Farms, small waterworks and factories need more pressure than their supply gives them, and they run their pumps for days with nobody there. They want a high-pressure, close-coupled centrifugal water pump with its own electric motor, delivered as one unit. It must drop onto a base they already have, between pipes already in place. It stands outdoors in rain and spray. The water is fresh and cold, with some grit and small stones, and always floods the inlet. The pump is started against a nearly shut outlet valve. Pipes have their own supports.

The maker is an iron foundry with a machine shop and will build 500 a year. It has no balancing machine, and its lathe cuts threads no deeper than 2.2 mm.

| Need | Target or limit |
|---|---|
| Duty | at least 80 m³/h at 60 m of head |
| Pressure arriving at the inlet | up to 7 bar |
| Working pressure of the wet parts | 15 bar |
| Stones | a 10 mm ball passes |
| Supply on site | 460 V, 60 Hz, three-phase; starters for 30 kW motors; 28 mm cable with four 16 mm² cores |
| Weather | motor to IP55 |
| Floor space, without pipes and cable | 950 x 650 mm |
| Mass | at most 400 kg, lifted on one hook |
| Base | four 5/8 in bolts, 317.5 mm across and 266.7 mm along; inlet centre 203.2 mm above it |
| Inlet | level, at the end; 4 in NPT pipe; the pump's own face must also take a 4 in ASME Class 125 flange |
| Outlet | straight up; 3 in NPT pipe |
| Works cost | at most 4,500 dollars |

# The design

**What the duty asks of wheel and motor**

I aim above the target, at 90 m³/h and 70 m. The water then takes 90/3,600 x 9,810 x 70 = 17.2 kW. At an assumed 65% efficiency the shaft needs 26 kW, so the 30 kW that the starters allow is right. Torque is 30,000 W / 366.5 rad/s = 82 N m.

A two-pole motor turns at about 3,500 rpm under load. A 200 mm wheel has a rim speed of π x 0.2 x 3,500/60 = 36.7 m/s, and half of u²/g is 69 m. Against a shut valve I expect about 7.8 bar. With 7 bar arriving, the casing sees 14.8 bar; I design it for 17.2.

The shut valve also gives the worst side load on the wheel, which I estimate at up to 1,400 N.

**One shaft, one pair of bearings**

| Choice | Taken | Alternative | Why it loses |
|---|---|---|---|
| Speed | two poles, 200 mm wheel | four poles, 400 mm wheel | Its 200 mm radius leaves 3 mm under a 203.2 mm shaft height. The outlet's offset would double to 296 mm, and the unit would be about 700 mm wide. |
| Drive | wheel on the motor's shaft | stub shaft clamped on a standard motor shaft | A 95 mm shaft end needs about 75 mm more length. The wheel would hang 240 mm from the bearing, not 164.5, and bend about three times as far. |
| Motor | bought stator and rotor core in our own ironwork | complete bought motor | The frame, shields and cover are the foundry's own trade. Face and shaft projection follow NEMA 324JM, so a bought motor stays possible. |
| Shaft seal | mechanical seal | packing | Packing must drip and be retightened, and nobody is there. |
| Wheel | grey iron | bronze | Fresh water doesn't need it, and the cost aim speaks against it. |

The motor's pilot centres the adapter, and the adapter centres both the seal and the casing. Nothing needs aligning on site.

**Keeping the wheel off its ring**

The wheel's front collar is 111.54 mm across and runs in a bronze ring bored to 112 mm. Pressing the ring in closes it by 0.04 mm, which leaves 0.21 mm all round. I estimate that 1,400 N bends the shaft 0.14 mm and that the fits add 0.05 mm, so the gap can't be smaller.

The shaft's worst bending is at the shoulder behind the seal sleeve, 119 mm from the wheel's middle: 1,400 x 119 / (π x 34.92³/32) = 40 MPa, before torque and notch. The shoulder is drawn with a sharp corner, so its fatigue strength isn't shown: it needs a radius that clears the sleeve's 0.8 mm chamfer, and then a fatigue sum. The wheel's key bears on 2.85 x 44.45 mm at a radius of 15.9 mm: 82,000/15.9/127 = 41 MPa.

A second collar of the same size runs in the adapter. Five holes inside it, tapped 1/2-13 so that they also take a puller, let the space behind the wheel drain to the eye. That relieves the thrust and keeps the seal near inlet pressure. The front bearing is locked and takes the thrust that remains; the rear one floats against a wave spring.

**A casing that holds pressure and passes stones**

The wheel's passages are 16 mm wide between the shrouds, with five vanes. The volute is 42 mm wide and leads to a 76 mm outlet, where 90 m³/h runs at 5.5 m/s. Its tongue has a round 6 mm nose about 9.6 mm from the vanes. Because the tongue ties the two side walls together, it has wide fillets at its roots.

At 15 bar over the O-ring's 243 mm groove, the casing pulls with 1.5 x π/4 x 243² = 70 kN. Eight 1/2 in studs take 8.7 kN each, or 95 MPa. Cover and casing meet metal to metal, and the O-ring is squeezed by 21%.

The inlet follows Class 125. The outlet can see 15 bar, more than a 3 in Class 125 flange is rated for, so it has eight 1/2 in bolts on the Class 250 circle. The pump comes with companion flanges threaded for both pipes.

**Cooling and wiring in the rain**

The motor draws 32.5 kW and gives 30, so 2.5 kW must leave through the fins. A fan behind a grille blows air forward along them. Whether that keeps the winding cool enough for days on end is open until a heat run at 30 kW. V-rings guard both shaft openings, and two breather drains let condensate out. Drips from the seal are thrown off by a rubber slinger and fall through the adapter's windows. Left open, these would let a hand reach the turning shaft, so four curved guards of 1.5 mm stainless sheet close them. Their 6 mm holes keep fingers out and let the drips through. They are screwed to the posts between the ribs, inside the ring of screws and nuts, which stay within reach. The terminal box takes the cable through an M50 gland that faces the fan.

**What each piece is made of, at 500 a year**

| Pieces | Material and process | What that asks of the shape |
|---|---|---|
| Casing, adapter | ductile iron 65-45-12 for the casing, grey iron for the adapter; sand cast, milled and bored | draft, core openings; the casing's register and ring seat cut in one set-up |
| Wheel | grey iron, sand cast round a passage core, turned, broached | vanes of 5 to 6 mm; a raised band on the back shroud to grind when it is balanced outside |
| Frame, shields, fan cover, box, lid | grey iron, sand cast, milled | tapered fins, even walls, raised pads |
| Companion flanges | grey iron, cast and turned; threaded at an outside shop | flat seats for bolt heads |
| Shaft; bearing cap | C45 steel; turned, the shaft's seats ground | steps that fall toward both ends |
| Wear ring | phosphor bronze, turned from tube | chamfered lead-in |
| Sleeve, wheel washer | 316 stainless, turned | the sleeve's bore and outside are ground |
| Window guards | 316 stainless sheet, laser cut and rolled outside | one curve, one pattern for all four |
| Fan | glass-filled polypropylene, moulded | draft, even walls |
| Gaskets, slinger | EPDM sheet, die cut | flat outlines |

Bought: stator, rotor core, 6309 bearings, 1 3/4 in bellows seal, O-ring, terminal board, gland, lifting eye, V-rings, breather drains, wave spring, circlips, cable lugs, plugs, keys and fasteners.

**Building from the motor forwards**

1. Press the stator into the frame and lock it with a set screw.
2. Build the rotor with its bearings and front shield, and slide it in.
3. Fit the rear shield, fan, cover, lifting eye and terminal box.
4. Push on the V-ring and slinger, then shrink on the sleeve.
5. Screw the guards into the adapter's windows, then the adapter to the motor from outside them, with the seal's seat already in it.
6. Fit the seal head, then the key, wheel, washer and screw, these four in anaerobic sealant.
7. Fit the O-ring and the casing, which already carries its wear ring and studs.
8. Tighten the nuts, fit plugs, gaskets and flanges, and test with water.

**Check against the brief**

| Target | Verdict |
|---|---|
| 80 m³/h at 60 m | to be tested; estimate 90 m³/h at 70 m |
| 7 bar at inlet, 15 bar working | to be tested; designed for 17.2 bar, where I estimate 72 MPa at the tongue and ductile iron may carry 90; whether the foundry can pour it is still open |
| 10 mm ball | to be tested; passages 16 mm wide, estimate 14 mm through the twisted vanes |
| Supply and cable | met: 30 kW, 460 V, gland bored for 28 mm |
| IP55 | to be tested |
| 950 x 650 mm | met: 843 x 554 mm |
| 400 kg, one hook | estimate 326 kg, to be weighed; one M20 eye, but it stands only 21 mm ahead of the stator's middle, with the whole pump in front of it, so the unit would hang nose down. The eye must move forward, over the centre of mass |
| Base | met: 203.2 mm high, 17 mm holes at 317.5 x 266.7 mm |
| Inlet and outlet | met: inlet level at the end, its face with eight 5/8 in threads on 190.5 mm; outlet straight up, 148 mm beside the shaft. Where the pipes in place end isn't given and must be asked of the buyer |
| Pipe threads | met: both flanges go to an outside shop for threads of the standard 2.54 mm, which adds to their cost. The maker's lathe would stop at 2.2 and leave compound to fill the crests |
| Cost | not costed, which must be done before release; iron castings, no coupling and no baseplate serve it; the ductile casing, the outside shop's threads and the window guards add to it |

**Weak spots I accept, and checks still open**

- With every run-out adverse, the wheel may brush its bronze ring against a shut valve, and the pump is started almost that way. Bending and fits leave only 0.02 mm, so I don't accept this one: the run-outs must be added up, and the ring bored wider or the shaft made stiffer to suit.
- I estimate a 72 MPa peak at the tongue's fillet at 17.2 bar, and 72 x 15/17.2 = 63 MPa at 15 bar. Grey iron breaks at 241, but general rules for cast casings allow it 48. The casing is therefore poured in ductile iron 65-45-12, which breaks at 448 MPa and by the same fifth may carry 90. It costs more and needs bigger feeders, and whether the foundry can treat iron with magnesium must still be checked; that holds up the casing's release.
- The casing takes no wheel over about 208 mm, so there is no later uprating.
- The adapter has no replaceable ring at the back collar. How long its bore and the seal's carbon face last in gritty water is unknown; an endurance run with grit has to settle whether they need a ring and a harder face. The adapter's screws can be reached only with a spanner, and a window guard comes straight out only when the screw in front of it and the whole casing are off, as the casing's studs stand in its way.
- Only sealant keeps water off the shaft under the wheel, and a worn sleeve needs heat or a puller.
- The outlet's rim and bolts are smaller than those of a standard 3 in Class 250 flange.
- The bearings are greased for life.
- The adapter's rear disc and one pad of the fan cover may hide small voids; the first castings get sectioned there.

design.py (build123d, millimetres) builds the pieces and their assembly, and ends with product, the parts list, where each made piece names the folder of its shop programs. Its other words: bodies: what moves as one, the first standing still; joins: how the copies of a body hold; joints: a tree, each at 0 in the pose drawn; cables: drawn only; order: each copy with the way it comes from, and how far; show: about six seconds of the product at work; yearly: how many are made in a year; spec: the ratings, loads, sizes and flows of such a product; tolerances: datums, sizes and fits that matter, by piece. Part 1 of 2:

FILE: design.py
"""Close-coupled high-pressure centrifugal pump, 4 x 3 in, with its 40 hp two-pole motor.

Round pieces are built about their own Z. Names that end in _Y are stations along the shaft,
from the volute's middle plane toward the fan.
"""
from functools import cache
from math import cos, radians, sin, tan

from build123d import *


TAPER = 1.5
DRAFT = tan(radians(TAPER))
DRILL_POINT, LEAD_IN, FIT, RUN_OUT, PAD_H, BLEND = 140, 1, 0.04, 0.035, 1, 3
EIGHT = [22.5 + 45 * k for k in range(8)]
FOUR = [45 + 90 * k for k in range(4)]
ON_BASE = (Align.CENTER, Align.CENTER, Align.MIN)
HANGING = (Align.CENTER, Align.CENTER, Align.MAX)
FLIP = Rot(180, 0, 0)

# Threads, with the hexagons of ASME B18.2 and the lock washers of B18.21.1
UNC_5_16 = dict(d=7.938, pitch=1.411, drill=6.6, clear=9, flats=12.7, head=5.2, washer=(8.2, 14.8, 2))
UNC_1_2 = dict(d=12.7, pitch=1.954, drill=10.8, clear=14, flats=19.05, head=7.9, washer=(13, 22.1, 3.2))
UNC_5_8 = dict(d=15.875, pitch=2.309, drill=13.5, clear=17.5, flats=23.8, head=9.9, washer=(16.3, 27.4, 4), socket=7.9)
NPT_1_4 = dict(d=13.7, pitch=1.411, drill=11.1)  # cut with a taper tap, to its gauge; drawn without the taper
M5, M12 = dict(d=5, pitch=0.8, drill=4.2, clear=5.5, flats=8, head=3.5, sink=11.2, socket=3), dict(d=12, pitch=1.5, drill=10.5, flats=17, head=7)
M20, M50 = dict(d=20, pitch=2.5, drill=17.5), dict(d=50, pitch=1.5, drill=48.5, flats=55)
CAP_SCREW_L, INLET_SCREW_L, OUTLET_BOLT_L, SCREW_L, SMALL_SCREW_L = 50.8, 44.45, 69.85, 38.1, 25.4
NUT_H, STUD_L, STUD_IN = 11.1, 50.8, 18  # studs
RING_SCREW_L, BONDED_SEAL = 12, (8.7, 14, 1)
PLUG_L, PLUG_IN, PLUG_SQUARE, PLUG_HEAD = 11.2, 10.5, 9.5, 7.1  # ASME B16.14

# Inlet, for 4-8 NPT pipe: rim, thickness, hub length and bolts of ASME B16.1 Class 125.
# Outlet, for 3-8 NPT pipe: the bolt circle of Class 250, with a smaller rim and smaller bolts.
INLET = dict(d=228.6, circle=190.5, hole=19, thick=23.8, hub=151, high=33.3, gauge=111.43, gasket_bore=119)
OUTLET = dict(d=199, circle=168.3, hole=14, thick=22, hub=122, high=27, gauge=86.07, gasket_bore=90)
PIPE_PITCH, PIPE_DEPTH, PIPE_TAPER = 3.175, 2.54, 1 / 16  # ASME B1.20.1; gauge is the pitch diameter E1, at the hub's face
PIPE_CUT = PIPE_DEPTH  # full depth, cut at an outside shop, as the maker's lathe stops at 2.2
FLANGE_EDGE = 2
GASKET_T, GASKET_GAP = 2, 1.6

# Casing
INLET_Y, BACK_Y = -58.7, 60
OUTLET_X, OUTLET_RISE, BACK_FACED_R = 148, 190, 68
UNDERSIDE = OUTLET_RISE - OUTLET["thick"]
BACK_D, STUD_CIRCLE = 292, 266.7
CHAMBER_R, VOLUTE_W, VOLUTE_FILLET, OUTLET_BORE, PIPE_ROOM = 108, 42, 16, 76, 4
THROAT, TONGUE = (110, 75), (106, 45)  # the ends of the tongue's flank
VOLUTE = [(3, -151), (114, 68.5), (125, 90), (139, 90), (153, 82.5)]  # radius and turn of the tongue's nose and of the spiral's arcs
SCROLL_INNER = 86
SCROLL_START, SCROLL_END = (149.5, 37.5, 0.92), (191, 45, 0.62)  # outer radius, half width, fullness
SCROLL_GROWTH = (2.6, 5, 2)  # the power of the angle by which each of them grows
NECK = [(0, SCROLL_INNER, *SCROLL_END), (60, 95, 195.5, 47.5, 0.57),  # rise, inner x, outer x, half width, fullness
        (120, 97.5, 198.5, 50.5, 0.55), (OUTLET_RISE, 96, 200, 52, 0.55)]
PAD_FOOT, PAD_FILLET, NECK_FILLET, BOSS_D = 40, 8, 6, 28
PLUGS = [(0, 135, 43), (-143, 0, 43), (0, -152, 43), (OUTLET_X, 125, 53)]  # vent, side, drain, gauge
PLUG_HOLE, INLET_HOLE, STUD_HOLE = (NPT_1_4, 17.5, 37), (UNC_5_8, 23, 27), (UNC_1_2, 21, 24.5)  # tapped, drilled
POCKET, POCKET_AT = [(0, -1), (7, -1, 6), (12, -30), (0, -30)], 7  # cored pockets, into which the volute's three plugs open
ARROW_RISE, ARROW_W, ARROW_HEAD_W, ARROW_H = (22, 77, 99), 9, 23, 2
SPIGOT_D, SPIGOT_L, REGISTER_L = 228.6, 14, 16
ORING_CORD, GLAND_D, GLAND_DEPTH = 5.33, 243, 4.2  # for O-ring AS568-373
RING_D, RING_BORE, RING_L, RING_TIGHT, RING_LIP = 124, 112, 24, 0.05, 3  # pressing closes the wear ring's bore by 0.04
RING_FLANGE_D, RING_FLANGE_T, RING_CIRCLE, RING_ROOM, RING_HOLE = 154, 5, 138, 0.5, (M5, 9, 12)
RING_Y = INLET_Y + RING_LIP + RING_L

# Impeller, and what sits on the shaft behind it
IMPELLER_D, PASSAGE, SHROUD = 200, 16, 5.5
COLLAR_PLAY, EYE_D, EYE_EDGE, COLLAR_FRONT, COLLAR_ROOT, COLLAR_STEP = 0.46, 98, 3, 50, 29, 4
COLLAR_D = RING_BORE - COLLAR_PLAY
BACK_COLLAR, BACK_COLLAR_ROOT, HUB_BACK_D, HUB_Y = 44, 22, 54, 63
HUB_D, HUB_FRONT, RECESS_D = 58, 8, 43
VANES, VANE_START, VANE_STEP = 5, 205, 32  # number and wrap
VANE = [((26, 3), (52, 30), 5), ((35, -10), (60, 22), 6), ((53, -12), (72, 17), 6),  # hub end, shroud end, thickness;
        ((77, -12), (87, 13), 6), ((103, -12), (103, 12), 5)]  # beyond the eye
BALANCE_R, BALANCE_ANGLE = 39, 5  # holes that relieve the thrust, tapped 1/2-13 for a puller
TRIM_W, TRIM_H = 16, 2  # a band on the back shroud that is ground away to balance the wheel
KEY, KEY_SUNK, KEY_L, FAN_KEY_L = 6.35, 3.5, 50.8, 25.4  # ASME B17.1 for a 1 1/4 in shaft
SEAL_D, SEAL_L, SEAL_HEAD_D, SEAL_SEAT_D, SEAL_SEAT_L = 44.45, 34.9, 63.5, 63.5, 12.7  # 1 3/4 in bellows seal of type 21
SEAT_D, SEAT_L, SLEEVE_SEAT_D, SLEEVE_L, SHAFT_OUT = 31.75, 57, 34.92, 56, 133.35  # diameters and projection of a NEMA JM shaft
SEAL_Y, SLEEVE_Y = HUB_Y + SEAL_L, HUB_Y + SLEEVE_L
WEAR_RING = (RING_BORE, RING_D + RING_TIGHT, RING_L - RING_ROOM, 0.8)  # bore, outside, length, chamfer
WASHER, WASHER_SPIGOT_D, WASHER_SPIGOT_L = (13, 42, 6, 0.6), 30.5, 5.5
SLEEVE = (SLEEVE_SEAT_D - 0.04, SEAL_D, SLEEVE_L, 0.8)
PULLER_GROOVE = (40, 3, 4)  # in the sleeve's dry end: diameter, place, width
SLINGER = (41, 58, 6)  # stretched by 8%, so that it still grips at full speed

# Adapter, measured from the motor's face, which has the pilot and bolt circle of NEMA 324JM
MOTOR_Y, PILOT_D, PILOT_H, MOTOR_CIRCLE = 140, 317.5, 6.35, 279.4
SHIELD_D, DISC_T, LIP_H = 347, 15, 6
OPENING_D, COVER_T, SEAL_WALL, THROAT_D = 176, 15, 6, 52
NOSE_D, NOSE_TOP, NOSE_FLOOR, DISH = 134, 114, 92, 6
POST_W, POST_T, POST_R, RIB_R, SCREW_PAD_D, NUT_PAD_D = 56, 12, 92, 141, 30, 24
COVER_FACE, SEAL_FLOOR = MOTOR_Y - BACK_Y, MOTOR_Y - SEAL_Y - SEAL_SEAT_L
COVER_BACK = COVER_FACE - COVER_T

# Guards in the adapter's windows, which lie on the posts; each reaches GUARD_TURN degrees to both sides of its middle
GUARD_R, GUARD_T, GUARD_L, GUARD_TURN, GUARD_HOLE, GUARD_SCREW_TURNS = POST_R + POST_T, 1.5, 43, 38, 6, (-34.5, 34.5)
GUARD_Z = (DISC_T + COVER_BACK) / 2
GUARD_SCREW_ANGLES = [angle + turn for angle in FOUR for turn in GUARD_SCREW_TURNS]

# Motor frame, measured from its front end; shaft height and spacing of the foot holes of NEMA frame 324
HEIGHT, SHIELD_L, FRAME_D, FRAME_L = 203.2, 69, 312, 400
FRAME_Y = MOTOR_Y + SHIELD_L
REAR_Y = FRAME_Y + FRAME_L
FIN_PITCH, FIN_T, FIN_ROOT = 19.2, 4, 100
SIDE_FIN = (480, [(32, 173), (109, 183), (330, 181), (395, 166)])  # radius across the tips; place and reach of the edge
LOW_FIN = (480, [(131, 168), (141, 182), (291, 182)])
TOP_FIN = (290, [(4, 192), (18, 199), (109, 204), (276, 204), (336, 192), (395, 172)])
BOTTOM_FIN = (290, [(26, 188), (336, 188), (395, 172)])
FIN_BANKS = [(0, range(-5, 7), SIDE_FIN), (0, [-6], LOW_FIN), (180, range(-6, 6), SIDE_FIN), (180, [6], LOW_FIN),
             (90, range(-6, 7), TOP_FIN), (270, range(-4, 5), BOTTOM_FIN)]
LUG_W, LUG_TAIL_W, FRONT_LUG_R, FRONT_LUG_L, FRONT_CIRCLE, REAR_LUG_R, REAR_LUG_L, REAR_CIRCLE = 32, 22, 203, 36, 378, 198, 58, 342
FEET, FOOT_L, FOOT_T, FOOT_X, FOOT_FILLET, GUSSET = (8, 265), 88, 33, (117, 141, 187), 30, 10
FOOT_HOLE_D, FOOT_SPAN, FOOT_PITCH, FOOT_HOLES = 17, 317.5, 266.7, (38, 63.4)
FOOT_SEAT_D = 35  # flat seats for 5/8 in bolts and their washers
LIFT_AT, LIFT_SEAT, LIFT_HOLE = 179, 220, (M20, 34, 39)
LIFT_D, LIFT_BORE, LIFT_COLLAR, LIFT_L = 72, 40, 40, 30  # eye bolt DIN 580 M20
SHIELD_HOLE, COWL_HOLE, BOX_HOLE = (UNC_1_2, 26, 30), (UNC_5_16, 13.5, 16), (UNC_5_16, 21, 24)
FRONT_SPIGOT_D, RIM_D, RIM_L, RECESS_L, RELIEF = 324, 340, 14, 7, 3
STATOR_D, STATOR_BORE, STATOR_AT, STACK, WINDING, AIR_GAP, ROTOR_BORE = 290, 160, 100, 200, 60, 0.9, 63
STATOR_TIGHT, ROTOR_TIGHT, STATOR_RUN_OUT = 0.12, 0.06, 0.07
STACK_Y = FRAME_Y + STATOR_AT

# Fan cover
COWL_Y, COWL_FULLNESS, COWL_T = 568, 0.72, 5  # wall and far end
COWL = [(0, 190, 198), (74, 187, 193), (105, 171, 175), (150, 145, 147), (181, 136, 136)]  # place, half width, half height
COWL_PAD_R, COWL_PAD_W, COWL_PAD_L, COWL_PLAY, COWL_SCREW_AT = 212.5, 20, 24, 0.1, 13
SLOT_L, SLOT_W, SLOT_PITCH, SLOT_ROWS = 92, 8, 15.5, 13  # too narrow for a finger

# End shields, bearings 6309 and fan
EAR_L, FRONT_EAR_T, REAR_EAR_T = 42, 29, 16
BEARING_BORE, BEARING_D, BEARING_W, BEARING_SPLIT, BALL_D, BEARING_PLAY, BEARING_RELIEF = 45, 100, 25, 66, 12, 0.08, 84
SHIELD_T, HOUSING_D, SHAFT_HOLE, GREASE_ROOM, MOTOR_HOLE = 12, 136, 46, 5, (UNC_5_8, 22, 26)
CAP_T, CAP_SPIGOT, CAP_SPIGOT_D, CAP_BORE, CAP_CIRCLE, CAP_GAP = 12, 3, 99.5, 71, 118, 1.5
REAR_BEARING_AT, WAVE_H, V_RING_L = 4, 3, 7
DRAIN_AT, REAR_DRAIN_AT, DRAIN_SEAT_D, DRAIN_L, DRAIN_HOLE = 16, 320, 30, 10, (M12, 14, 26)  # one at each end of the stator
REAR_FLOOR = REAR_BEARING_AT + BEARING_W + WAVE_H
REAR_BOSS = REAR_FLOOR + SHIELD_T
FRONT_BEARING_Y, REAR_BEARING_Y = MOTOR_Y + SHIELD_T, REAR_Y + REAR_BEARING_AT
FAN_D, FAN_L, FAN_T, FAN_SEAT_D, FAN_TIGHT, FAN_BLADES, FAN_GAP = 230, 32, 3.5, 32, 0.1, 7, 15
FAN_Y = COWL_Y + COWL[-1][0] - COWL_T - FAN_GAP - FAN_L
BEARING_CLIP, FAN_CLIP = (42.5, 52, 1.75), (30.3, 38, 1.5)  # DIN 471: groove, outside, thickness
SHAFT_END_Y = MOTOR_Y - SHAFT_OUT
SHAFT = [(SEAT_D - 0.02, SHAFT_END_Y + SEAT_L), (SLEEVE_SEAT_D, SLEEVE_Y), (SEAL_D, FRONT_BEARING_Y - 5),  # diameter, end;
         (BEARING_BORE + 0.01, FRONT_BEARING_Y + BEARING_W), (54, FRONT_BEARING_Y + BEARING_W + 3), (ROTOR_BORE + 6, STACK_Y),
         (ROTOR_BORE + ROTOR_TIGHT, STACK_Y + STACK), (54, REAR_BEARING_Y), (BEARING_BORE + 0.01, REAR_BEARING_Y + BEARING_W + 1),
         (SEAL_D, FAN_Y), (FAN_SEAT_D, FAN_Y + FAN_L + 6)]
GROOVES = [(BEARING_CLIP[0], FRONT_BEARING_Y - 1.85, 1.85), (FAN_CLIP[0], FAN_Y + FAN_L + 0.2, 1.6)]
KEYSEATS = [(SEAT_D, SHAFT_END_Y + SEAT_L / 2, KEY_L), (FAN_SEAT_D, FAN_Y + FAN_L / 2, FAN_KEY_L),
            (ROTOR_BORE, STACK_Y + STACK / 2, KEY_L)]  # the rotor core's key only backs up its shrink fit
SHAFT_END_HOLE, CENTRE_D = (UNC_1_2, 26, 30), 15

# Terminal box
BOX_AT, BOX_X, BOX_SIDE, BOX_H, BOX_RIM, BOX_RIM_T, LID_SIDE, LID_H = 134, 185, 212, 80, 234, 7, 220, 32
BOX_T, BOX_CORNER, LID_PITCH, PANEL = 6, 46, 192, (110, 80, 5)
BOX_INSIDE, RIM_CORNER = BOX_SIDE - 2 * BOX_T, 18
NECK_AT, NECK_SIDE, NECK_CORNER, NECK_PITCH, WINDOW_D, LEAD_AT, LEAD_D = 40, 110, 10, 84, 84, 62, 36
BOARD_AT, BOARD_PITCH, BOARD_T, BOARD_SEAT, TERMINAL_PITCH, TERMINAL_H = 68, 110, 12, 40, 28, 34
EARTH_AT, POST_HOLE = (30, -72), (UNC_5_16, 26, 29)
ENTRY, ENTRY_W, GLAND_IN, GLAND_OUT, CABLE_D = (-119, 0, 46), 68, 14, 40, 28  # toward the fan, for four cores of 16 mm2
SET_SCREW_AT, FRAME_EARTH_AT, EARTH_SLOT_W, WIRE_D, WIRE_PITCH = (10, 0), (30, -20), 22, 7.5, 11
CABLE_LUG_W, CABLE_LUG_L, CABLE_LUG_T, BARREL_D = 16, 30, 1.5, 9
LEADS = [(LEAD_AT, k * WIRE_PITCH) for k in (-1, 0, 1)]
BOARD_POSTS = [(BOARD_PITCH / 2, BOARD_AT), (-BOARD_PITCH / 2, BOARD_AT)]


def polar(radius, angle):
    return radius * cos(radians(angle)), radius * sin(radians(angle))


def on_round(radius, angle, z=0):
    """A place on a cylinder about Z, with its own Z outward."""
    return Rot(Z=angle) * Pos(radius, 0, z) * Rot(Y=90)


def square(pitch, x=0):
    return [(x + i * pitch / 2, j * pitch / 2) for i, j in ((1, 1), (-1, 1), (-1, -1), (1, -1))]


def outline(corners, plane=Plane.XZ):
    """A sketch through corners (u, v), rounded where a radius follows: (u, v, radius)."""
    with BuildSketch(plane) as sketch:
        Polygon(*[corner[:2] for corner in corners], align=None)
        for u, v, radius in (corner for corner in corners if len(corner) == 3):
            fillet(sketch.vertices().sort_by_distance((u, v, 0))[0], radius)
    return sketch.sketch


def oval(plane, a, b, fullness, draft=0.0):
    """A section of half axes a and b; fullness 0.55 is an ellipse, 1 nearly a rectangle."""
    lean = 1 - draft * fullness * b / a
    return plane * Face(Wire([Edge.make_bezier((u, 0), (u * lean, v * fullness), (u * fullness, v), (0, v))
                              for u, v in ((a, b), (-a, b), (-a, -b), (a, -b))]))


def block(length, width, corner, height, taper=TAPER):
    """A drafted block with round corners, on z = 0."""
    with BuildPart() as part:
        with BuildSketch():
            RectangleRounded(length, width, corner)
        extrude(amount=height)
        if taper:
            draft(part.faces().group_by(Axis.Z)[1], Plane.XY, taper)
    return part.part


def boss(diameter, height):
    with BuildPart() as part:
        Cone(diameter / 2 + DRAFT * height, diameter / 2, height, align=ON_BASE)
    return part.part


def ring(bore, diameter, length, edge=0.0):
    with BuildPart() as part:
        Cylinder(diameter / 2, length, align=ON_BASE)
        Hole(bore / 2)
        if edge:
            chamfer(part.edges().filter_by(GeomType.CIRCLE), edge)
    return part.part


def tapped(thread, tap_depth, drill_depth):
    """The room of a tapped hole, from z = 0 down."""
    major, minor = thread["d"] / 2, thread["drill"] / 2
    tip = drill_depth + minor / tan(radians(DRILL_POINT / 2))
    with BuildPart() as hole:
        revolve(outline([(0, 0), (major, 0), (major, -tap_depth), (minor, -tap_depth), (minor, -drill_depth), (0, -tip)]))
    return hole.part


# Pump

def volute_section(angle, rise, inner, outer, half, fullness, proud=0):
    x, y = polar((inner + outer) / 2, angle)
    plane = Plane((x, y + rise), x_dir=polar(1, angle), z_dir=polar(1, angle - 90))
    return oval(plane, (outer - inner) / 2 + proud, half + proud, fullness, DRAFT)


def scroll_sizes(angle):
    return [a + (b - a) * (angle / 360) ** power for a, b, power in zip(SCROLL_START, SCROLL_END, SCROLL_GROWTH)]


def scroll():
    return Solid.make_loft([volute_section(angle, 0, SCROLL_INNER, *scroll_sizes(angle)).wire() for angle in range(10, 361, 25)])


def neck(proud=0):
    return Solid.make_loft([volute_section(0, *row, proud).wire() for row in NECK])


OUTLET_AXIS, OUTLET_PLANE = Axis((OUTLET_X, 0, 0), (0, 1, 0)), Plane(origin=(OUTLET_X, 0, 0))
OUTLET_FACE = Plane((OUTLET_X, OUTLET_RISE, 0), z_dir=(0, 1, 0))


def waterways():
    """Spiral, throat and diffuser. The tongue ties the two walls together, so its round nose has wide fillets at its roots."""
    pocket = revolve(outline(POCKET))
    mouth = Face(Wire([Edge.make_circle(OUTLET_BORE / 2, OUTLET_FACE, angle, angle + 45) for angle in EIGHT]))
    with BuildPart() as water:
        with BuildSketch():
            with BuildLine():
                wall = Line(THROAT, TONGUE)
                for radius, turn in VOLUTE:
                    wall = JernArc(wall @ 1, wall % 1, radius, turn)
                Polyline(wall @ 1, Axis(wall @ 1, wall % 1).intersect(across(THROAT[1])), THROAT)
            make_face()
        extrude(amount=VOLUTE_W / 2, both=True)
        fillet(water.edges().filter_by(Plane.XY).filter_by(Axis.X, reverse=True), VOLUTE_FILLET)
        loft([water.faces().filter_by(Plane.XZ)[0], mouth])
        add([Plane((x, y, POCKET_AT), z_dir=(x, y, 0)) * pocket for x, y, _ in PLUGS[:3]])
    return water.part


def casing_body():
    """The casing's outside, about the volute's middle plane; Z points to the inlet and Y up."""
    pad, back, rim = INLET["d"] / 2, BACK_D / 2, OUTLET["d"] / 2
    foot, pipe = pad + DRAFT * (-INLET_Y - PAD_FOOT), NECK[-1][3]
    tail, barb, tip = ARROW_RISE
    with BuildPart() as arrow:
        side = [(ARROW_W / 2, tail), (ARROW_W / 2, barb), (ARROW_HEAD_W / 2, barb)]
        extrude(outline([*side, (0, tip), *[(-x, y) for x, y in side[::-1]]], OUTLET_PLANE), rim)
        add(neck(-ARROW_H), mode=Mode.INTERSECT)
    with BuildPart() as body:
        add(scroll())
        # inlet pad, blended into the volute, and the ring for the studs
        revolve(outline([(0, -INLET_Y), (pad, -INLET_Y), (foot, PAD_FOOT, PAD_FILLET), (foot + 2 * PAD_FILLET, PAD_FOOT - PAD_FILLET),
                         (foot + 2 * PAD_FILLET, 0), (back + DRAFT * BACK_Y, 0), (back, -BACK_Y), (0, -BACK_Y)]))
        add(neck())
        fillet(body.edges(Select.NEW), NECK_FILLET)
        # outlet flange, blended into the neck
        revolve(outline([(0, OUTLET_RISE), (rim, OUTLET_RISE), (rim, UNDERSIDE), (BACK_FACED_R, UNDERSIDE), (BACK_FACED_R, UNDERSIDE - 5),
                         (pipe + 2, UNDERSIDE - 7, NECK_FILLET), (pipe - 6, UNDERSIDE - 22), (0, UNDERSIDE - 22)], OUTLET_PLANE), OUTLET_AXIS)
        add([arrow.part, *[Pos(x, y) * boss(BOSS_D, top) for x, y, top in PLUGS]])
    return body.part

CHAMBER = [(RING_D / 2, -RING_Y), (RING_D / 2 + 12, -RING_Y - 2), (RING_D / 2 + 30, VOLUTE_W / 2 - 1),
           (CHAMBER_R, 0), (CHAMBER_R, REGISTER_L - BACK_Y)]  # round the impeller

def make_casing():
    lip, bore, gland = INLET["gasket_bore"] / 2, SPIGOT_D / 2, GLAND_D / 2
    shoulder, gland_floor = -INLET_Y - RING_LIP, GLAND_DEPTH - BACK_Y
    with BuildPart() as casing:
        add(casing_body())
        add(waterways(), mode=Mode.SUBTRACT)
        # wear ring's seat, impeller chamber, register and O-ring gland
        revolve(outline([(0, -INLET_Y), (lip, -INLET_Y), (lip, shoulder), (RING_D / 2, shoulder), *CHAMBER, (bore, REGISTER_L - BACK_Y),
                         (bore, gland_floor), (gland, gland_floor), (gland, -BACK_Y), (0, -BACK_Y)]), mode=Mode.SUBTRACT)
        with Locations(FLIP * Pos(Z=RING_Y - RING_FLANGE_T)):
            Cylinder(RING_FLANGE_D / 2 + RING_ROOM, RING_L, align=ON_BASE, mode=Mode.SUBTRACT)
            with PolarLocations(RING_CIRCLE / 2, 2):
                add(tapped(*RING_HOLE), mode=Mode.SUBTRACT)
        with Locations((0, 0, -INLET_Y)), PolarLocations(INLET["circle"] / 2, 8, EIGHT[0]):
            add(tapped(*INLET_HOLE), mode=Mode.SUBTRACT)
        with Locations(FLIP * Pos(Z=BACK_Y)), PolarLocations(STUD_CIRCLE / 2, 8, EIGHT[0]):
            add(tapped(*STUD_HOLE), mode=Mode.SUBTRACT)
        with Locations(*PLUGS):
            add(tapped(*PLUG_HOLE), mode=Mode.SUBTRACT)
        with Locations(OUTLET_FACE):
            Hole(OUTLET["gasket_bore"] / 2, PIPE_ROOM)  # clears the end of a pipe that runs in deep
            with PolarLocations(OUTLET["circle"] / 2, 8, EIGHT[0]):
                Hole(OUTLET["hole"] / 2, OUTLET["thick"])
    return casing.part


def adapter_body(pad=PAD_H):
    disc, cover, spigot, nose, seat, bore = SHIELD_D / 2, BACK_D / 2, (SPIGOT_D - FIT) / 2, NOSE_D / 2, SEAL_SEAT_D / 2, RING_BORE / 2
    top, seat_top, end = COVER_FACE + SPIGOT_L, SEAL_FLOOR + SEAL_SEAT_L, SEAL_FLOOR - SEAL_WALL
    with BuildPart() as body:
        # rear disc, with the lip that fits the motor's pilot
        revolve(outline([(OPENING_D / 2, 0), (PILOT_D / 2, 0), (PILOT_D / 2, -LIP_H), (disc, -LIP_H),
                         (disc - DRAFT * (DISC_T + LIP_H), DISC_T, 2), (OPENING_D / 2 - 1, DISC_T)]))
        # casing cover with its spigot, the nose round the impeller's back collar, and the seal chamber
        revolve(outline([(THROAT_D / 2, end), (seat + 13, end, 4), (seat + 24, COVER_BACK, 6), (cover, COVER_BACK),
                         (cover - DRAFT * COVER_T, COVER_FACE), (spigot, COVER_FACE), (spigot, top - LEAD_IN), (spigot - LEAD_IN, top),
                         (spigot - 12, top), (spigot - 15, top - DISH, 4), (nose + 1, top - DISH, 5), (nose, NOSE_TOP),
                         (bore + LEAD_IN, NOSE_TOP), (bore, NOSE_TOP - LEAD_IN), (bore, NOSE_FLOOR), (bore - 5, NOSE_FLOOR),
                         (seat + 6, seat_top + RELIEF), (seat + RELIEF, seat_top + RELIEF), (seat, seat_top), (seat, SEAL_FLOOR),
                         (THROAT_D / 2, SEAL_FLOOR)]))
        # four posts of T section, with windows between them
        with BuildSketch(Plane.XY.offset(DISC_T - 1)) as posts:
            with PolarLocations(RIB_R / 2, 4):
                Rectangle(RIB_R, POST_W)
            Circle(POST_R + POST_T, mode=Mode.INTERSECT)
            with PolarLocations(RIB_R / 2, 4):
                Rectangle(RIB_R, POST_T)
            Circle(POST_R, mode=Mode.SUBTRACT)
            fillet(posts.vertices(), 4)
        extrude(amount=COVER_BACK - DISC_T + 2)
        fillet(body.edges(Select.NEW), BLEND)
        with Locations((0, 0, DISC_T)), PolarLocations(MOTOR_CIRCLE / 2, 4, FOUR[0]):
            Cylinder(SCREW_PAD_D / 2, pad, align=ON_BASE)
        with Locations((0, 0, COVER_BACK)), PolarLocations(STUD_CIRCLE / 2, 8, EIGHT[0]):
            Cylinder(NUT_PAD_D / 2, pad, align=HANGING)
    return body.part


def make_adapter():
    with BuildPart() as adapter:
        add(adapter_body())
        with PolarLocations(MOTOR_CIRCLE / 2, 4, FOUR[0]):
            Hole(UNC_5_8["clear"] / 2, DISC_T + PAD_H)
        with Locations((0, 0, COVER_BACK)), PolarLocations(STUD_CIRCLE / 2, 8, EIGHT[0]):
            Hole(UNC_1_2["clear"] / 2, COVER_T)
        with Locations(*[on_round(GUARD_R + GUARD_T, angle, GUARD_Z) for angle in GUARD_SCREW_ANGLES]):
            Hole(M5["d"] / 2, POST_T + 2 * GUARD_T)
    return adapter.part


def make_window_guard():
    """Its holes are too small for a finger and let the seal's drips out."""
    with BuildPart() as guard:
        with BuildSketch(Plane.XY.offset(-GUARD_L / 2)):
            Circle(GUARD_R + GUARD_T)
            Circle(GUARD_R, mode=Mode.SUBTRACT)
            Polygon((0, 0), polar(2 * GUARD_R, -GUARD_TURN), polar(2 * GUARD_R, GUARD_TURN), align=None, mode=Mode.INTERSECT)
        extrude(amount=GUARD_L)
        with Locations(*[on_round(GUARD_R + 2 * GUARD_T, angle) for angle in GUARD_SCREW_TURNS]):
            Hole(M5["clear"] / 2, 3 * GUARD_T)
        with Locations(*[on_round(GUARD_R + 2 * GUARD_T, angle, z) for angle in range(-27, 28, 6) for z in range(-15, 16, 10)]):
            Hole(GUARD_HOLE / 2, 3 * GUARD_T)
    return guard.part


def impeller_passages(tip=IMPELLER_D / 2):
    """The water between the shrouds and the twisted, backward-curved vanes, from the eye to the radius tip."""
    eye, hub, half = EYE_D / 2, HUB_D / 2, PASSAGE / 2
    with BuildPart() as vane:
        for k, (back, front, thick) in enumerate(VANE):
            with BuildSketch(Plane.XZ.rotated((0, 0, VANE_START - k * VANE_STEP))):
                SlotCenterPoint((Vector(back) + Vector(front)) / 2, front, thick)
        loft()
    with BuildPart() as water:
        revolve(outline([(0, COLLAR_FRONT), (eye + EYE_EDGE, COLLAR_FRONT), (eye, COLLAR_FRONT - EYE_EDGE / 2, EYE_EDGE), (eye, 2 * half, 18),
                         (IMPELLER_D / 2 - 4, half), (tip, half), (tip, -half), (hub, -half, 14), (hub, HUB_FRONT), (0, HUB_FRONT)]))
        with PolarLocations(0, VANES):
            add(vane.part, mode=Mode.SUBTRACT)
    return water.part


def impeller_body():
    rim, collar, hub, side = IMPELLER_D / 2, COLLAR_D / 2, HUB_BACK_D / 2, PASSAGE / 2 + SHROUD
    step, band = collar + COLLAR_STEP, rim - 6
    with BuildPart() as body:
        revolve(outline([(0, COLLAR_FRONT), (collar - LEAD_IN, COLLAR_FRONT), (collar, COLLAR_FRONT - LEAD_IN), (collar, COLLAR_ROOT),
                         (step, COLLAR_ROOT), (step + 3, side + 6, 8), (rim - 4, side), (rim, side), (rim, -side), (band + BLEND, -side),
                         (band, -side - TRIM_H), (band - TRIM_W, -side - TRIM_H), (band - TRIM_W - BLEND, -side), (step + 1, -side, 5),
                         (step, -BACK_COLLAR_ROOT), (collar, -BACK_COLLAR_ROOT), (collar, LEAD_IN - BACK_COLLAR), (collar - LEAD_IN, -BACK_COLLAR),
                         (collar - 6, -BACK_COLLAR), (collar - 7, -BACK_COLLAR_ROOT, BLEND), (hub + 2, -BACK_COLLAR_ROOT, BLEND),
                         (hub, -HUB_Y), (0, -HUB_Y)]))
    return body.part


def keyway_top(seat):
    return seat / 2 - KEY_SUNK + KEY + 0.2


def make_impeller():
    with BuildPart() as impeller:
        add(impeller_body())
        add(impeller_passages(), mode=Mode.SUBTRACT)
        Cylinder(RECESS_D / 2, HUB_FRONT, align=ON_BASE, mode=Mode.SUBTRACT)
        Hole(SEAT_D / 2)
        Box(keyway_top(SEAT_D), KEY, HUB_Y, align=(Align.MIN, Align.CENTER, Align.MAX), mode=Mode.SUBTRACT)
        with Locations((0, 0, -BACK_COLLAR_ROOT)), PolarLocations(BALANCE_R, VANES, BALANCE_ANGLE):
            Hole(UNC_1_2["d"] / 2, BACK_COLLAR_ROOT)
    return impeller.part


def flange_profile(size):
    rim, hub, bore, thick, high = size["d"] / 2, size["hub"] / 2, (size["gauge"] + PIPE_DEPTH) / 2, size["thick"], size["high"]
    return [(bore, high), (hub, high, FLANGE_EDGE), (hub, thick, FLANGE_EDGE), (rim, thick, FLANGE_EDGE), (rim, 0.5), (rim - 0.5, 0),
            (bore - PIPE_TAPER * high / 2, 0)]


def companion_flange(size):
    with BuildPart() as flange:
        revolve(outline(flange_profile(size)))
        with PolarLocations(size["circle"] / 2, 8, EIGHT[0]):
            Hole(size["hole"] / 2)
    return flange.part


def flange_gasket(size):
    with BuildPart() as gasket:
        add(ring(size["gasket_bore"], size["d"], GASKET_T))
        with PolarLocations(size["circle"] / 2, 8, EIGHT[0]):
            Hole(size["hole"] / 2)
    return gasket.part


def make_inlet_flange():
    return companion_flange(INLET)


def make_outlet_flange():
    return companion_flange(OUTLET)


def make_inlet_gasket():
    return flange_gasket(INLET)


def make_outlet_gasket():
    return flange_gasket(OUTLET)


def make_wear_ring():
    with BuildPart() as wear_ring:
        add([ring(*WEAR_RING), ring(RING_D - RING_FLANGE_T, RING_FLANGE_D, RING_FLANGE_T, WEAR_RING[3])])
        with Locations(FLIP), PolarLocations(RING_CIRCLE / 2, 2):
            CounterSinkHole(M5["clear"] / 2, M5["sink"] / 2, counter_sink_angle=90)
    return wear_ring.part


def make_shaft_sleeve():
    diameter, place, width = PULLER_GROOVE
    with BuildPart() as sleeve:
        add(ring(*SLEEVE))
        add(Pos(Z=place) * ring(diameter, SEAL_HEAD_D, width), mode=Mode.SUBTRACT)
    return sleeve.part


def make_impeller_washer():
    bore, _, thick, edge = WASHER
    with BuildPart() as washer:
        add([ring(*WASHER), ring(bore, WASHER_SPIGOT_D, thick + WASHER_SPIGOT_L, edge)])
    return washer.part


def make_slinger():
    return ring(*SLINGER)


# Motor

def across(y):
    """The frame's cross section at y; its normal points to the pump."""
    return Plane.XZ.offset(-y)


@cache
def fin(row, crown, edge):
    """A cooling fin that stands out along X, tapered for the core box."""
    tips = [(reach - (row * FIN_PITCH) ** 2 / (2 * crown), y) for y, reach in edge]
    top = max(tips)[0] + 1
    root = FIN_T / 2 + (top - FIN_ROOT) * tan(radians(1))
    with BuildPart() as part:
        extrude(outline([(FIN_ROOT, tips[0][1]), *tips, (FIN_ROOT, tips[-1][1])], Plane.XY), FIN_PITCH, both=True)
        extrude(outline([(FIN_ROOT, -root), (top, -FIN_T / 2), (top, FIN_T / 2), (FIN_ROOT, root)]), -FRAME_L, mode=Mode.INTERSECT)
    return part.part


BOX_PLANE = Plane((-BOX_X, BOX_AT, 0), x_dir=(0, -1, 0), z_dir=(-1, 0, 0))
REAR_DRAIN = Pos(0, REAR_DRAIN_AT, PAD_H - FRAME_D / 2) * FLIP


def frame_body():
    """The frame's outside, about the middle of its front end; Y runs to the fan and Z up."""
    heel, leg, toe = FOOT_X
    with BuildPart() as body:
        revolve(outline([(0, 0), (RIM_D / 2, 0), (RIM_D / 2, RIM_L), (FRAME_D / 2, 2 * RIM_L - 4), (FRAME_D / 2, FRAME_L), (0, FRAME_L)],
                        Plane.XY.rotated((0, FOUR[0], 0))), Axis.Y)
        # lugs for the end shields, and the ribs between them
        for y, length, tip in ((RIM_L, RIM_L, FRONT_LUG_R), (FRAME_L, REAR_LUG_L, REAR_LUG_R)):
            with BuildSketch(across(y)):
                with PolarLocations(tip + RELIEF, 4, FOUR[0]):
                    RectangleRounded(2 * LUG_W, LUG_W, 11, align=(Align.MAX, Align.CENTER))
                Rectangle(2 * tip, 2 * tip, FOUR[0], mode=Mode.INTERSECT)
            extrude(amount=length)
        with BuildSketch(across(FRAME_L)), PolarLocations(FRAME_D / 2, 4, FOUR[0]):
            Circle(14)
        extrude(amount=FRAME_L - RIM_L)
        # the front lugs end in slim tails, which the heads of the foot bolts pass
        with BuildSketch(across(FRONT_LUG_L)), PolarLocations((FRONT_CIRCLE + STATOR_D) / 4, 4, FOUR[0]):
            SlotCenterToCenter((FRONT_CIRCLE - STATOR_D) / 2, LUG_TAIL_W)
        extrude(amount=FRONT_LUG_L)
        # feet; the front ones have a gusset behind and a rib in front
        for y, length, x in ((FEET[0], FOOT_L, leg), (FEET[1], FOOT_L, leg), (FEET[0] + FOOT_L - GUSSET, GUSSET, leg + GUSSET)):
            foot = extrude(outline([(heel, -HEIGHT), (toe, -HEIGHT), (toe, FOOT_T - HEIGHT, 2), (x, FOOT_T - HEIGHT, FOOT_FILLET),
                                    (x, -5 * FIN_PITCH), (heel - 52, -5 * FIN_PITCH)], across(y)), length, dir=(0, 1, 0))
            mirror(foot, Plane.YZ)
        with Locations((0, FEET[0] + GUSSET / 2, -6 * FIN_PITCH)):
            Box(2 * (leg + GUSSET), GUSSET, 2 * FIN_PITCH)
        with BuildSketch(Plane((0, (sum(FOOT_HOLES) + FOOT_PITCH) / 2, FOOT_T - HEIGHT))), GridLocations(FOOT_SPAN, FOOT_PITCH, 2, 2):
            SlotCenterToCenter(FOOT_HOLES[1] - FOOT_HOLES[0], FOOT_SEAT_D, rotation=90)
        extrude(amount=FOOT_FILLET, mode=Mode.SUBTRACT)
        with Locations(BOX_PLANE * Pos(NECK_AT, 0, -BOX_X)):
            add(block(NECK_SIDE + 10, NECK_SIDE + 10, 15, BOX_X))
        add([Rot(Y=-outward) * Pos(Z=row * FIN_PITCH) * fin(abs(row), crown, tuple(edge))
             for outward, rows, (crown, edge) in FIN_BANKS for row in rows])
        # boss of the lifting eye; the fins beside it are notched, so that rain runs off
        with BuildSketch(across(LIFT_AT)):
            Rectangle(3 * FIN_PITCH, LIFT_SEAT, align=(Align.CENTER, Align.MIN))
            Circle(FRAME_D / 2 + 1, mode=Mode.SUBTRACT)
        extrude(amount=1.5 * FIN_PITCH, both=True, mode=Mode.SUBTRACT)
        with Locations((0, LIFT_AT, FIN_ROOT)):
            add(boss(LIFT_COLLAR + 2, LIFT_SEAT - FIN_ROOT))
    return body.part


def make_frame():
    seat, front, end = STATOR_D / 2, FRONT_SPIGOT_D / 2, STATOR_AT + STACK
    with BuildPart() as holes:
        # registers of the end shields, and the stator's seat with its shoulder
        revolve(outline([(0, 0), (front, 0), (front, RECESS_L), (seat + RELIEF, RECESS_L), (seat + RELIEF, STATOR_AT - 10), (seat, STATOR_AT),
                         (seat, end), (seat - RELIEF, end), (seat - RELIEF, FRAME_L - RECESS_L), (seat, FRAME_L - RECESS_L),
                         (seat, FRAME_L), (0, FRAME_L)], Plane.XY), Axis.Y)
        for end_face, circle in ((across(0), FRONT_CIRCLE), (across(FRAME_L).reverse(), REAR_CIRCLE)):
            with Locations(end_face), PolarLocations(circle / 2, 4, FOUR[0]):
                add(tapped(*SHIELD_HOLE))
        with Locations(across(COWL_Y + COWL_SCREW_AT - FRAME_Y)), PolarLocations(REAR_LUG_R, 4, FOUR[0]):
            add(tapped(*COWL_HOLE), rotation=(0, 90, 0))
        with Locations((0, LIFT_AT, LIFT_SEAT)):
            add(tapped(*LIFT_HOLE))
        with Locations(REAR_DRAIN):
            add(tapped(*DRAIN_HOLE))
            Cylinder(DRAIN_SEAT_D / 2, HEIGHT - FRAME_D / 2, align=ON_BASE)
        with Locations(*[(0, y + FOOT_PITCH / 2, -HEIGHT) for y in FOOT_HOLES]), GridLocations(FOOT_SPAN, FOOT_PITCH, 2, 2):
            Cylinder(FOOT_HOLE_D / 2, FOOT_T + FOOT_FILLET, align=ON_BASE)
        with Locations(BOX_PLANE):
            with Locations(*square(NECK_PITCH, NECK_AT)):
                add(tapped(*BOX_HOLE))
            with Locations(FRAME_EARTH_AT):
                add(tapped(*POST_HOLE))
            for place, diameter in (((LEAD_AT, 0), LEAD_D), (SET_SCREW_AT, UNC_5_8["d"])):
                with Locations(place):
                    Cylinder(diameter / 2, BOX_X - FIN_ROOT, align=HANGING)
    with BuildPart() as frame:
        add(frame_body())
        add(holes.part, mode=Mode.SUBTRACT)
    return frame.part


def bearing_housing(mouth, floor, outside):
    """An end shield's inside, from the mouth of the bearing's seat out through the shaft's hole."""
    seat, relief, hole = BEARING_D / 2, BEARING_RELIEF / 2, SHAFT_HOLE / 2
    return [(seat + LEAD_IN, mouth), (seat, mouth + LEAD_IN), (seat, floor), (relief, floor),
            (relief, floor + GREASE_ROOM), (hole, floor + GREASE_ROOM), (hole, outside)]


def shield_spigot(diameter):
    spigot, end = (diameter - FIT) / 2, 1 - RECESS_L
    return [(spigot, 0), (spigot, end + LEAD_IN), (spigot - LEAD_IN, end), (spigot - 8, end)]


DRAIN = Location((0, -SHIELD_D / 2 - 1.5, DRAIN_AT), (90, 0, 0))
FRONT_FLOOR = SHIELD_L - SHIELD_T
FRONT_MOUTH = FRONT_FLOOR - BEARING_W - CAP_SPIGOT + CAP_GAP

def front_shield_body(pad=PAD_H):
    pilot, drum, hub, shoulder = (PILOT_D - FIT) / 2, SHIELD_D / 2, HOUSING_D / 2, SHIELD_L - PILOT_H
    dish, inside = SHIELD_L - DISH, SHIELD_L - DISH - SHIELD_T
    with BuildPart() as body:
        revolve(outline([*bearing_housing(FRONT_MOUTH, FRONT_FLOOR, SHIELD_L), (hub + 2, SHIELD_L), (hub + 6, dish, 4), (118, dish, 4),
                         (122, SHIELD_L), (pilot - LEAD_IN, SHIELD_L), (pilot, SHIELD_L - LEAD_IN), (pilot, shoulder), (drum, shoulder),
                         (drum + DRAFT * shoulder, 0), *shield_spigot(FRONT_SPIGOT_D), (FRONT_SPIGOT_D / 2 - 10, inside, 8),
                         (hub + 1, inside, 6), (hub, FRONT_MOUTH)]))
        with Locations(FLIP * Pos(Z=-dish)), PolarLocations(MOTOR_CIRCLE / 2, 4, FOUR[0]):
            add(block(36, 32, 10, 30))
        fillet(body.edges(Select.NEW), BLEND)
        with PolarLocations(FRONT_LUG_R - EAR_L / 2, 4, FOUR[0]):
            add(block(EAR_L, LUG_W, 10, FRONT_EAR_T - PAD_H))
        fillet(body.edges(Select.NEW), 2)
        with Locations((0, 0, FRONT_EAR_T - PAD_H)), PolarLocations(FRONT_CIRCLE / 2, 4, FOUR[0]):
            Cylinder(11.5, pad, align=ON_BASE)
    return body.part


def make_front_shield():
    with BuildPart() as shield:
        add(front_shield_body())
        for circle, thread in ((FRONT_CIRCLE, UNC_1_2), (CAP_CIRCLE, UNC_5_16)):
            with PolarLocations(circle / 2, 4, FOUR[0]):
                Hole(thread["clear"] / 2)
        with Locations((0, 0, SHIELD_L)), PolarLocations(MOTOR_CIRCLE / 2, 4, FOUR[0]):
            add(tapped(*MOTOR_HOLE), mode=Mode.SUBTRACT)
        add(DRAIN * tapped(*DRAIN_HOLE), mode=Mode.SUBTRACT)
    return shield.part

def rear_shield_body():
    hub, rim = HOUSING_D / 2 - 6, FRAME_D / 2
    with BuildPart() as body:
        revolve(outline([*bearing_housing(0, REAR_FLOOR, REAR_BOSS), (hub, REAR_BOSS), (hub + 1, SHIELD_T, 8), (rim - 1, SHIELD_T, 4), (rim, 0),
                         *shield_spigot(STATOR_D), (STATOR_D / 2 - 11, 0, 3)]))
        with PolarLocations(REAR_CIRCLE / 2 - 4, 4, FOUR[0]):
            add(block(EAR_L, LUG_W, 10, REAR_EAR_T))
        fillet(body.edges(Select.NEW), BLEND)
    return body.part


def make_rear_shield():
    with BuildPart() as shield:
        add(rear_shield_body())
        with PolarLocations(REAR_CIRCLE / 2, 4, FOUR[0]):
            Hole(UNC_1_2["clear"] / 2)
    return shield.part


def make_bearing_cap():
    with BuildPart() as cap:
        add([ring(CAP_BORE, HOUSING_D, CAP_T), ring(BEARING_RELIEF, CAP_SPIGOT_D, CAP_T + CAP_SPIGOT)])
        with PolarLocations(CAP_CIRCLE / 2, 4, FOUR[0]):
            Hole(UNC_5_16["d"] / 2)
    return cap.part


def shaft_profile():
    """Radius and station of each corner, with a lead-in at every step."""
    corners, steps = [], [(0, SHAFT_END_Y), *SHAFT, (0, 0)]
    for (before, y), (after, _) in zip(steps, steps[1:]):
        a, b = before / 2, after / 2
        edge = min(LEAD_IN, abs(b - a))
        step = [(a, y), (b - edge, y), (b, y + LEAD_IN)] if b > a else [(a, y - LEAD_IN), (a - edge, y), (b, y)]
        corners += step if abs(b - a) > 1.5 * LEAD_IN else step[::2]
    return corners


def key(length):
    with BuildPart() as part:
        with BuildSketch(Plane.YZ):
            SlotOverall(length, KEY, rotation=90)
        extrude(amount=KEY)
    return part.part


def make_shaft():
    with BuildPart() as shaft:
        revolve(outline(shaft_profile()))
        add([Pos(Z=y) * ring(diameter, BEARING_D, width) for diameter, y, width in GROOVES], mode=Mode.SUBTRACT)
        add([Pos(seat / 2 - KEY_SUNK, 0, y) * key(length) for seat, y, length in KEYSEATS], mode=Mode.SUBTRACT)
        with Locations(Pos(Z=SHAFT_END_Y) * FLIP):
            add(tapped(*SHAFT_END_HOLE), mode=Mode.SUBTRACT)
            Cone(0, CENTRE_D / 2, CENTRE_D / 2 / tan(radians(30)), align=HANGING, mode=Mode.SUBTRACT)
    return shaft.part


def fan_body():
    """As moulded, with stock in the bore."""
    hub = FAN_SEAT_D / 2 + FAN_T
    with BuildPart() as fan:
        add([boss(FAN_D, FAN_T), boss(2 * hub - 1, FAN_L), Pos(hub - 2, 0) * block(11, KEY + 2 * FAN_T, 3, FAN_L, 0.7)])
        with PolarLocations((FAN_D / 2 + hub) / 2 - 2, FAN_BLADES):
            add(block(FAN_D / 2 - hub, 2.6, 1, FAN_L - 1, 0.6))
        fillet(fan.faces().filter_by(Plane.XY).sort_by(Axis.Z)[1].inner_wires().edges(), 1)
        with BuildSketch():
            Circle(FAN_SEAT_D / 2 - 0.7)
            Rectangle(keyway_top(FAN_SEAT_D), KEY + 0.1, align=(Align.MIN, Align.CENTER))
        extrude(amount=FAN_L, taper=-0.6, mode=Mode.SUBTRACT)
    return fan.part


def make_fan():
    bore = (FAN_SEAT_D - FAN_TIGHT) / 2
    with BuildPart() as fan:
        add(fan_body())
        with Locations(FLIP):
            CounterSinkHole(bore, bore + LEAD_IN, counter_sink_angle=90)
    return fan.part


def fan_cover_body(stock=0):
    end, pad_in, pad_out = COWL[-1][0], REAR_LUG_R + COWL_PLAY - stock, COWL_PAD_R + stock
    foot, tip = COWL_PAD_W / 2, COWL_PAD_W / 2 - DRAFT * COWL_PAD_L
    with BuildPart() as pad:
        extrude(outline([(-foot, 0), (foot, 0), (tip, COWL_PAD_L, 6), (-tip, COWL_PAD_L, 6)], Plane.YZ.offset(pad_in)), pad_out - pad_in)
    with BuildPart() as body:
        loft([oval(Plane.XY.offset(z), a, b, COWL_FULLNESS) for z, a, b in COWL], ruled=True)
        loft([oval(Plane.XY.offset(min(z, end - COWL_T)), a - COWL_T, b - COWL_T, COWL_FULLNESS) for z, a, b in COWL],
             ruled=True, mode=Mode.SUBTRACT)
        fillet(body.edges().filter_by_position(Axis.Z, end - COWL_T - 1, end + 1), BLEND)
        with PolarLocations(0, 4, FOUR[0]):
            add(pad.part)
        with Locations((0, 0, end - COWL_T)), GridLocations(SLOT_L + SLOT_PITCH - SLOT_W, SLOT_PITCH, 2, SLOT_ROWS):
            add(block(SLOT_L, SLOT_W, 3, COWL_T, 3), mode=Mode.SUBTRACT)
    return body.part


def make_fan_cover():
    with BuildPart() as cover:
        add(fan_cover_body())
        with Locations((0, 0, COWL_SCREW_AT)), PolarLocations(COWL_PAD_R, 4, FOUR[0]), Locations(Rot(Y=90)):
            Hole(UNC_5_16["clear"] / 2, COWL_PAD_W)
    return cover.part


def box_body():
    """About the middle of the face that bears on the frame; Z points out and Y up."""
    with BuildPart() as body:
        with Locations(Pos(Z=BOX_H) * FLIP):
            add(block(BOX_SIDE, BOX_SIDE, 10, BOX_H - BOX_T))
            add(Pos(ENTRY[0] + 12, 0) * block(32, ENTRY_W, BLEND, BOX_H - 2 * BOX_T))
            fillet(body.edges(Select.NEW), BLEND)
            add([block(BOX_RIM, BOX_RIM, RIM_CORNER, BOX_RIM_T), Pos(NECK_AT, 0) * block(NECK_SIDE + 4, NECK_SIDE + 4, 12, BOX_H)])
            fillet(body.edges(Select.NEW), BLEND)
            add(block(BOX_INSIDE, BOX_INSIDE, BOX_CORNER, BOX_H - 2 * BOX_T), mode=Mode.SUBTRACT)
            fillet(body.edges(Select.LAST).group_by(Axis.Z)[0], BLEND)
        with Locations((0, 0, BOX_T)), Locations(*BOARD_POSTS, EARTH_AT):
            add(boss(20, BOARD_SEAT - BOX_T))
        fillet(body.edges(Select.NEW), BLEND)
    return body.part


def make_terminal_box():
    with BuildPart() as box:
        add(box_body())
        with Locations(*square(NECK_PITCH, NECK_AT)):
            Hole(UNC_5_16["clear"] / 2)
        with Locations((NECK_AT, 0)):  # over the leads and the frame's earth screw, at each quarter turn of the box
            Hole(WINDOW_D / 2)
        with Locations((0, 0, BOX_H)), Locations(*square(LID_PITCH)):
            add(tapped(*BOX_HOLE), mode=Mode.SUBTRACT)
        with Locations((0, 0, BOARD_SEAT)), Locations(*BOARD_POSTS, EARTH_AT):
            add(tapped(*POST_HOLE), mode=Mode.SUBTRACT)
        with Locations(Location(ENTRY, (0, -90, 0))):
            Box(BOX_H, BOX_H, BOX_T, align=ON_BASE, mode=Mode.SUBTRACT)
            Hole(M50["d"] / 2, 4 * BOX_T)
    return box.part


def lid_body():
    with BuildPart() as body:
        add(block(LID_SIDE, LID_SIDE, 14, LID_H, 4))
        fillet(body.edges().group_by(Axis.Z)[-1], 6)
        add([block(BOX_RIM, BOX_RIM, RIM_CORNER, BOX_RIM_T), Pos(Z=LID_H - 1) * block(*PANEL[:2], 6, PANEL[2] + 1)])
        fillet(body.edges(Select.NEW), BLEND)
        add(block(BOX_INSIDE, BOX_INSIDE, BOX_CORNER, LID_H - BOX_T, 4), mode=Mode.SUBTRACT)
        fillet(body.edges(Select.LAST).group_by(Axis.Z)[-1], 4)
    return body.part


def make_box_lid():
    with BuildPart() as lid:
        add(lid_body())
        with Locations((0, 0, LID_H)), Locations(*square(LID_PITCH)):
            CounterBoreHole(UNC_5_16["clear"] / 2, 8, PAD_H)
    return lid.part


def make_box_gasket():
    """It is also the grommet that holds the winding's leads clear of the iron. The earth lug lies in its slot."""
    with BuildPart() as gasket:
        add(Pos(NECK_AT, 0) * block(NECK_SIDE, NECK_SIDE, NECK_CORNER, GASKET_T, 0))
        with Locations(*square(NECK_PITCH, NECK_AT)):
            Hole(UNC_5_16["clear"] / 2)
        with Locations(*LEADS):
            Hole(WIRE_D / 2)
        with BuildSketch():
            SlotCenterPoint((FRAME_EARTH_AT[0], 0), FRAME_EARTH_AT, EARTH_SLOT_W)
        extrude(amount=GASKET_T, mode=Mode.SUBTRACT)
    return gasket.part


def make_lid_gasket():
    with BuildPart() as gasket:
        add(block(BOX_RIM, BOX_RIM, RIM_CORNER, GASKET_T, 0))
        add(block(BOX_INSIDE, BOX_INSIDE, BOX_CORNER, GASKET_T, 0), mode=Mode.SUBTRACT)
        with Locations(*square(LID_PITCH)):
            Hole(UNC_5_16["clear"] / 2)
    return gasket.part


# Bought parts. Lock washers are plain rings, plugs have no taper, the breather is solid, and shaft seals lie as fitted

def make_stator():
    with BuildPart() as stator:
        add([ring(STATOR_BORE, STATOR_D + STATOR_TIGHT, STACK, 0.5),
             Pos(Z=-WINDING) * ring(STATOR_BORE + 12, STATOR_D - 24, STACK + 2 * WINDING, 14)])
    return stator.part


def make_rotor_core():
    with BuildPart() as core:
        add([ring(ROTOR_BORE, STATOR_BORE - 2 * AIR_GAP, STACK, 0.6), Pos(Z=-20) * ring(100, STATOR_BORE - 8, STACK + 40, 3)])
        Box(keyway_top(ROTOR_BORE), KEY, STACK, align=(Align.MIN, Align.CENTER, Align.MIN), mode=Mode.SUBTRACT)
    return core.part


def make_bearing_ring(bore, diameter, ball_d, mode):
    """The row of balls is a bead on the inner ring, in the outer ring's race"""
    with BuildPart() as part:
        add(ring(bore, diameter, BEARING_W, LEAD_IN))
        with Locations((0, 0, BEARING_W / 2)):
            Torus(BEARING_SPLIT / 2, ball_d / 2, mode=mode)
    return part.part


def make_wave_spring():
    """Drawn 0.2 into the bearing and into the end shield."""
    with BuildPart() as spring:
        wave = [(25 * k, (WAVE_H - 0.4) * (k % 2) - 0.2) for k in range(-2, 3)]
        extrude(outline([*wave, *[(x, z + 0.8) for x, z in wave[::-1]]]), BEARING_D, both=True)
        add(Pos(Z=-1) * ring(BEARING_RELIEF + 3, BEARING_D - 1, 2 * WAVE_H), mode=Mode.INTERSECT)
    return spring.part


def make_circlip(size):
    with BuildPart() as clip:
        add(ring(*size))
        Box(4, size[1], 4, align=(Align.CENTER, Align.MIN, Align.MIN), mode=Mode.SUBTRACT)
    return clip.part


def make_v_ring():
    bore = SEAL_D / 2 - 0.5
    with BuildPart() as seal:
        revolve(outline([(bore, 3), (bore + 5, -0.3), (bore + 5.5, 0.8), (bore + 2.5, 3), (bore + 5, 3), (bore + 5, V_RING_L), (bore, V_RING_L)]))
    return seal.part


def make_seal_head():
    """Carbon nose, bellows shell, spring and retainer, at their working length."""
    bore, shell = SEAL_D / 2, SEAL_HEAD_D / 2
    with BuildPart() as head:
        revolve(outline([(bore + 2, 0), (shell - 4, 0), (shell - 4, 3), (shell, 3), (shell, 15), (shell - 5, 15), (shell - 5, SEAL_L - 3),
                         (shell, SEAL_L - 3), (shell, SEAL_L), (bore, SEAL_L), (bore, 8), (bore + 2, 8)]))
        with Locations(*[(0, 0, z) for z in (16.5, 22, 28, 33.5)]):
            Torus(shell - 4, 2)
    return head.part


def make_o_ring():
    with BuildPart() as o_ring:
        Torus((SPIGOT_D + ORING_CORD) / 2, ORING_CORD / 2)
    return o_ring.part
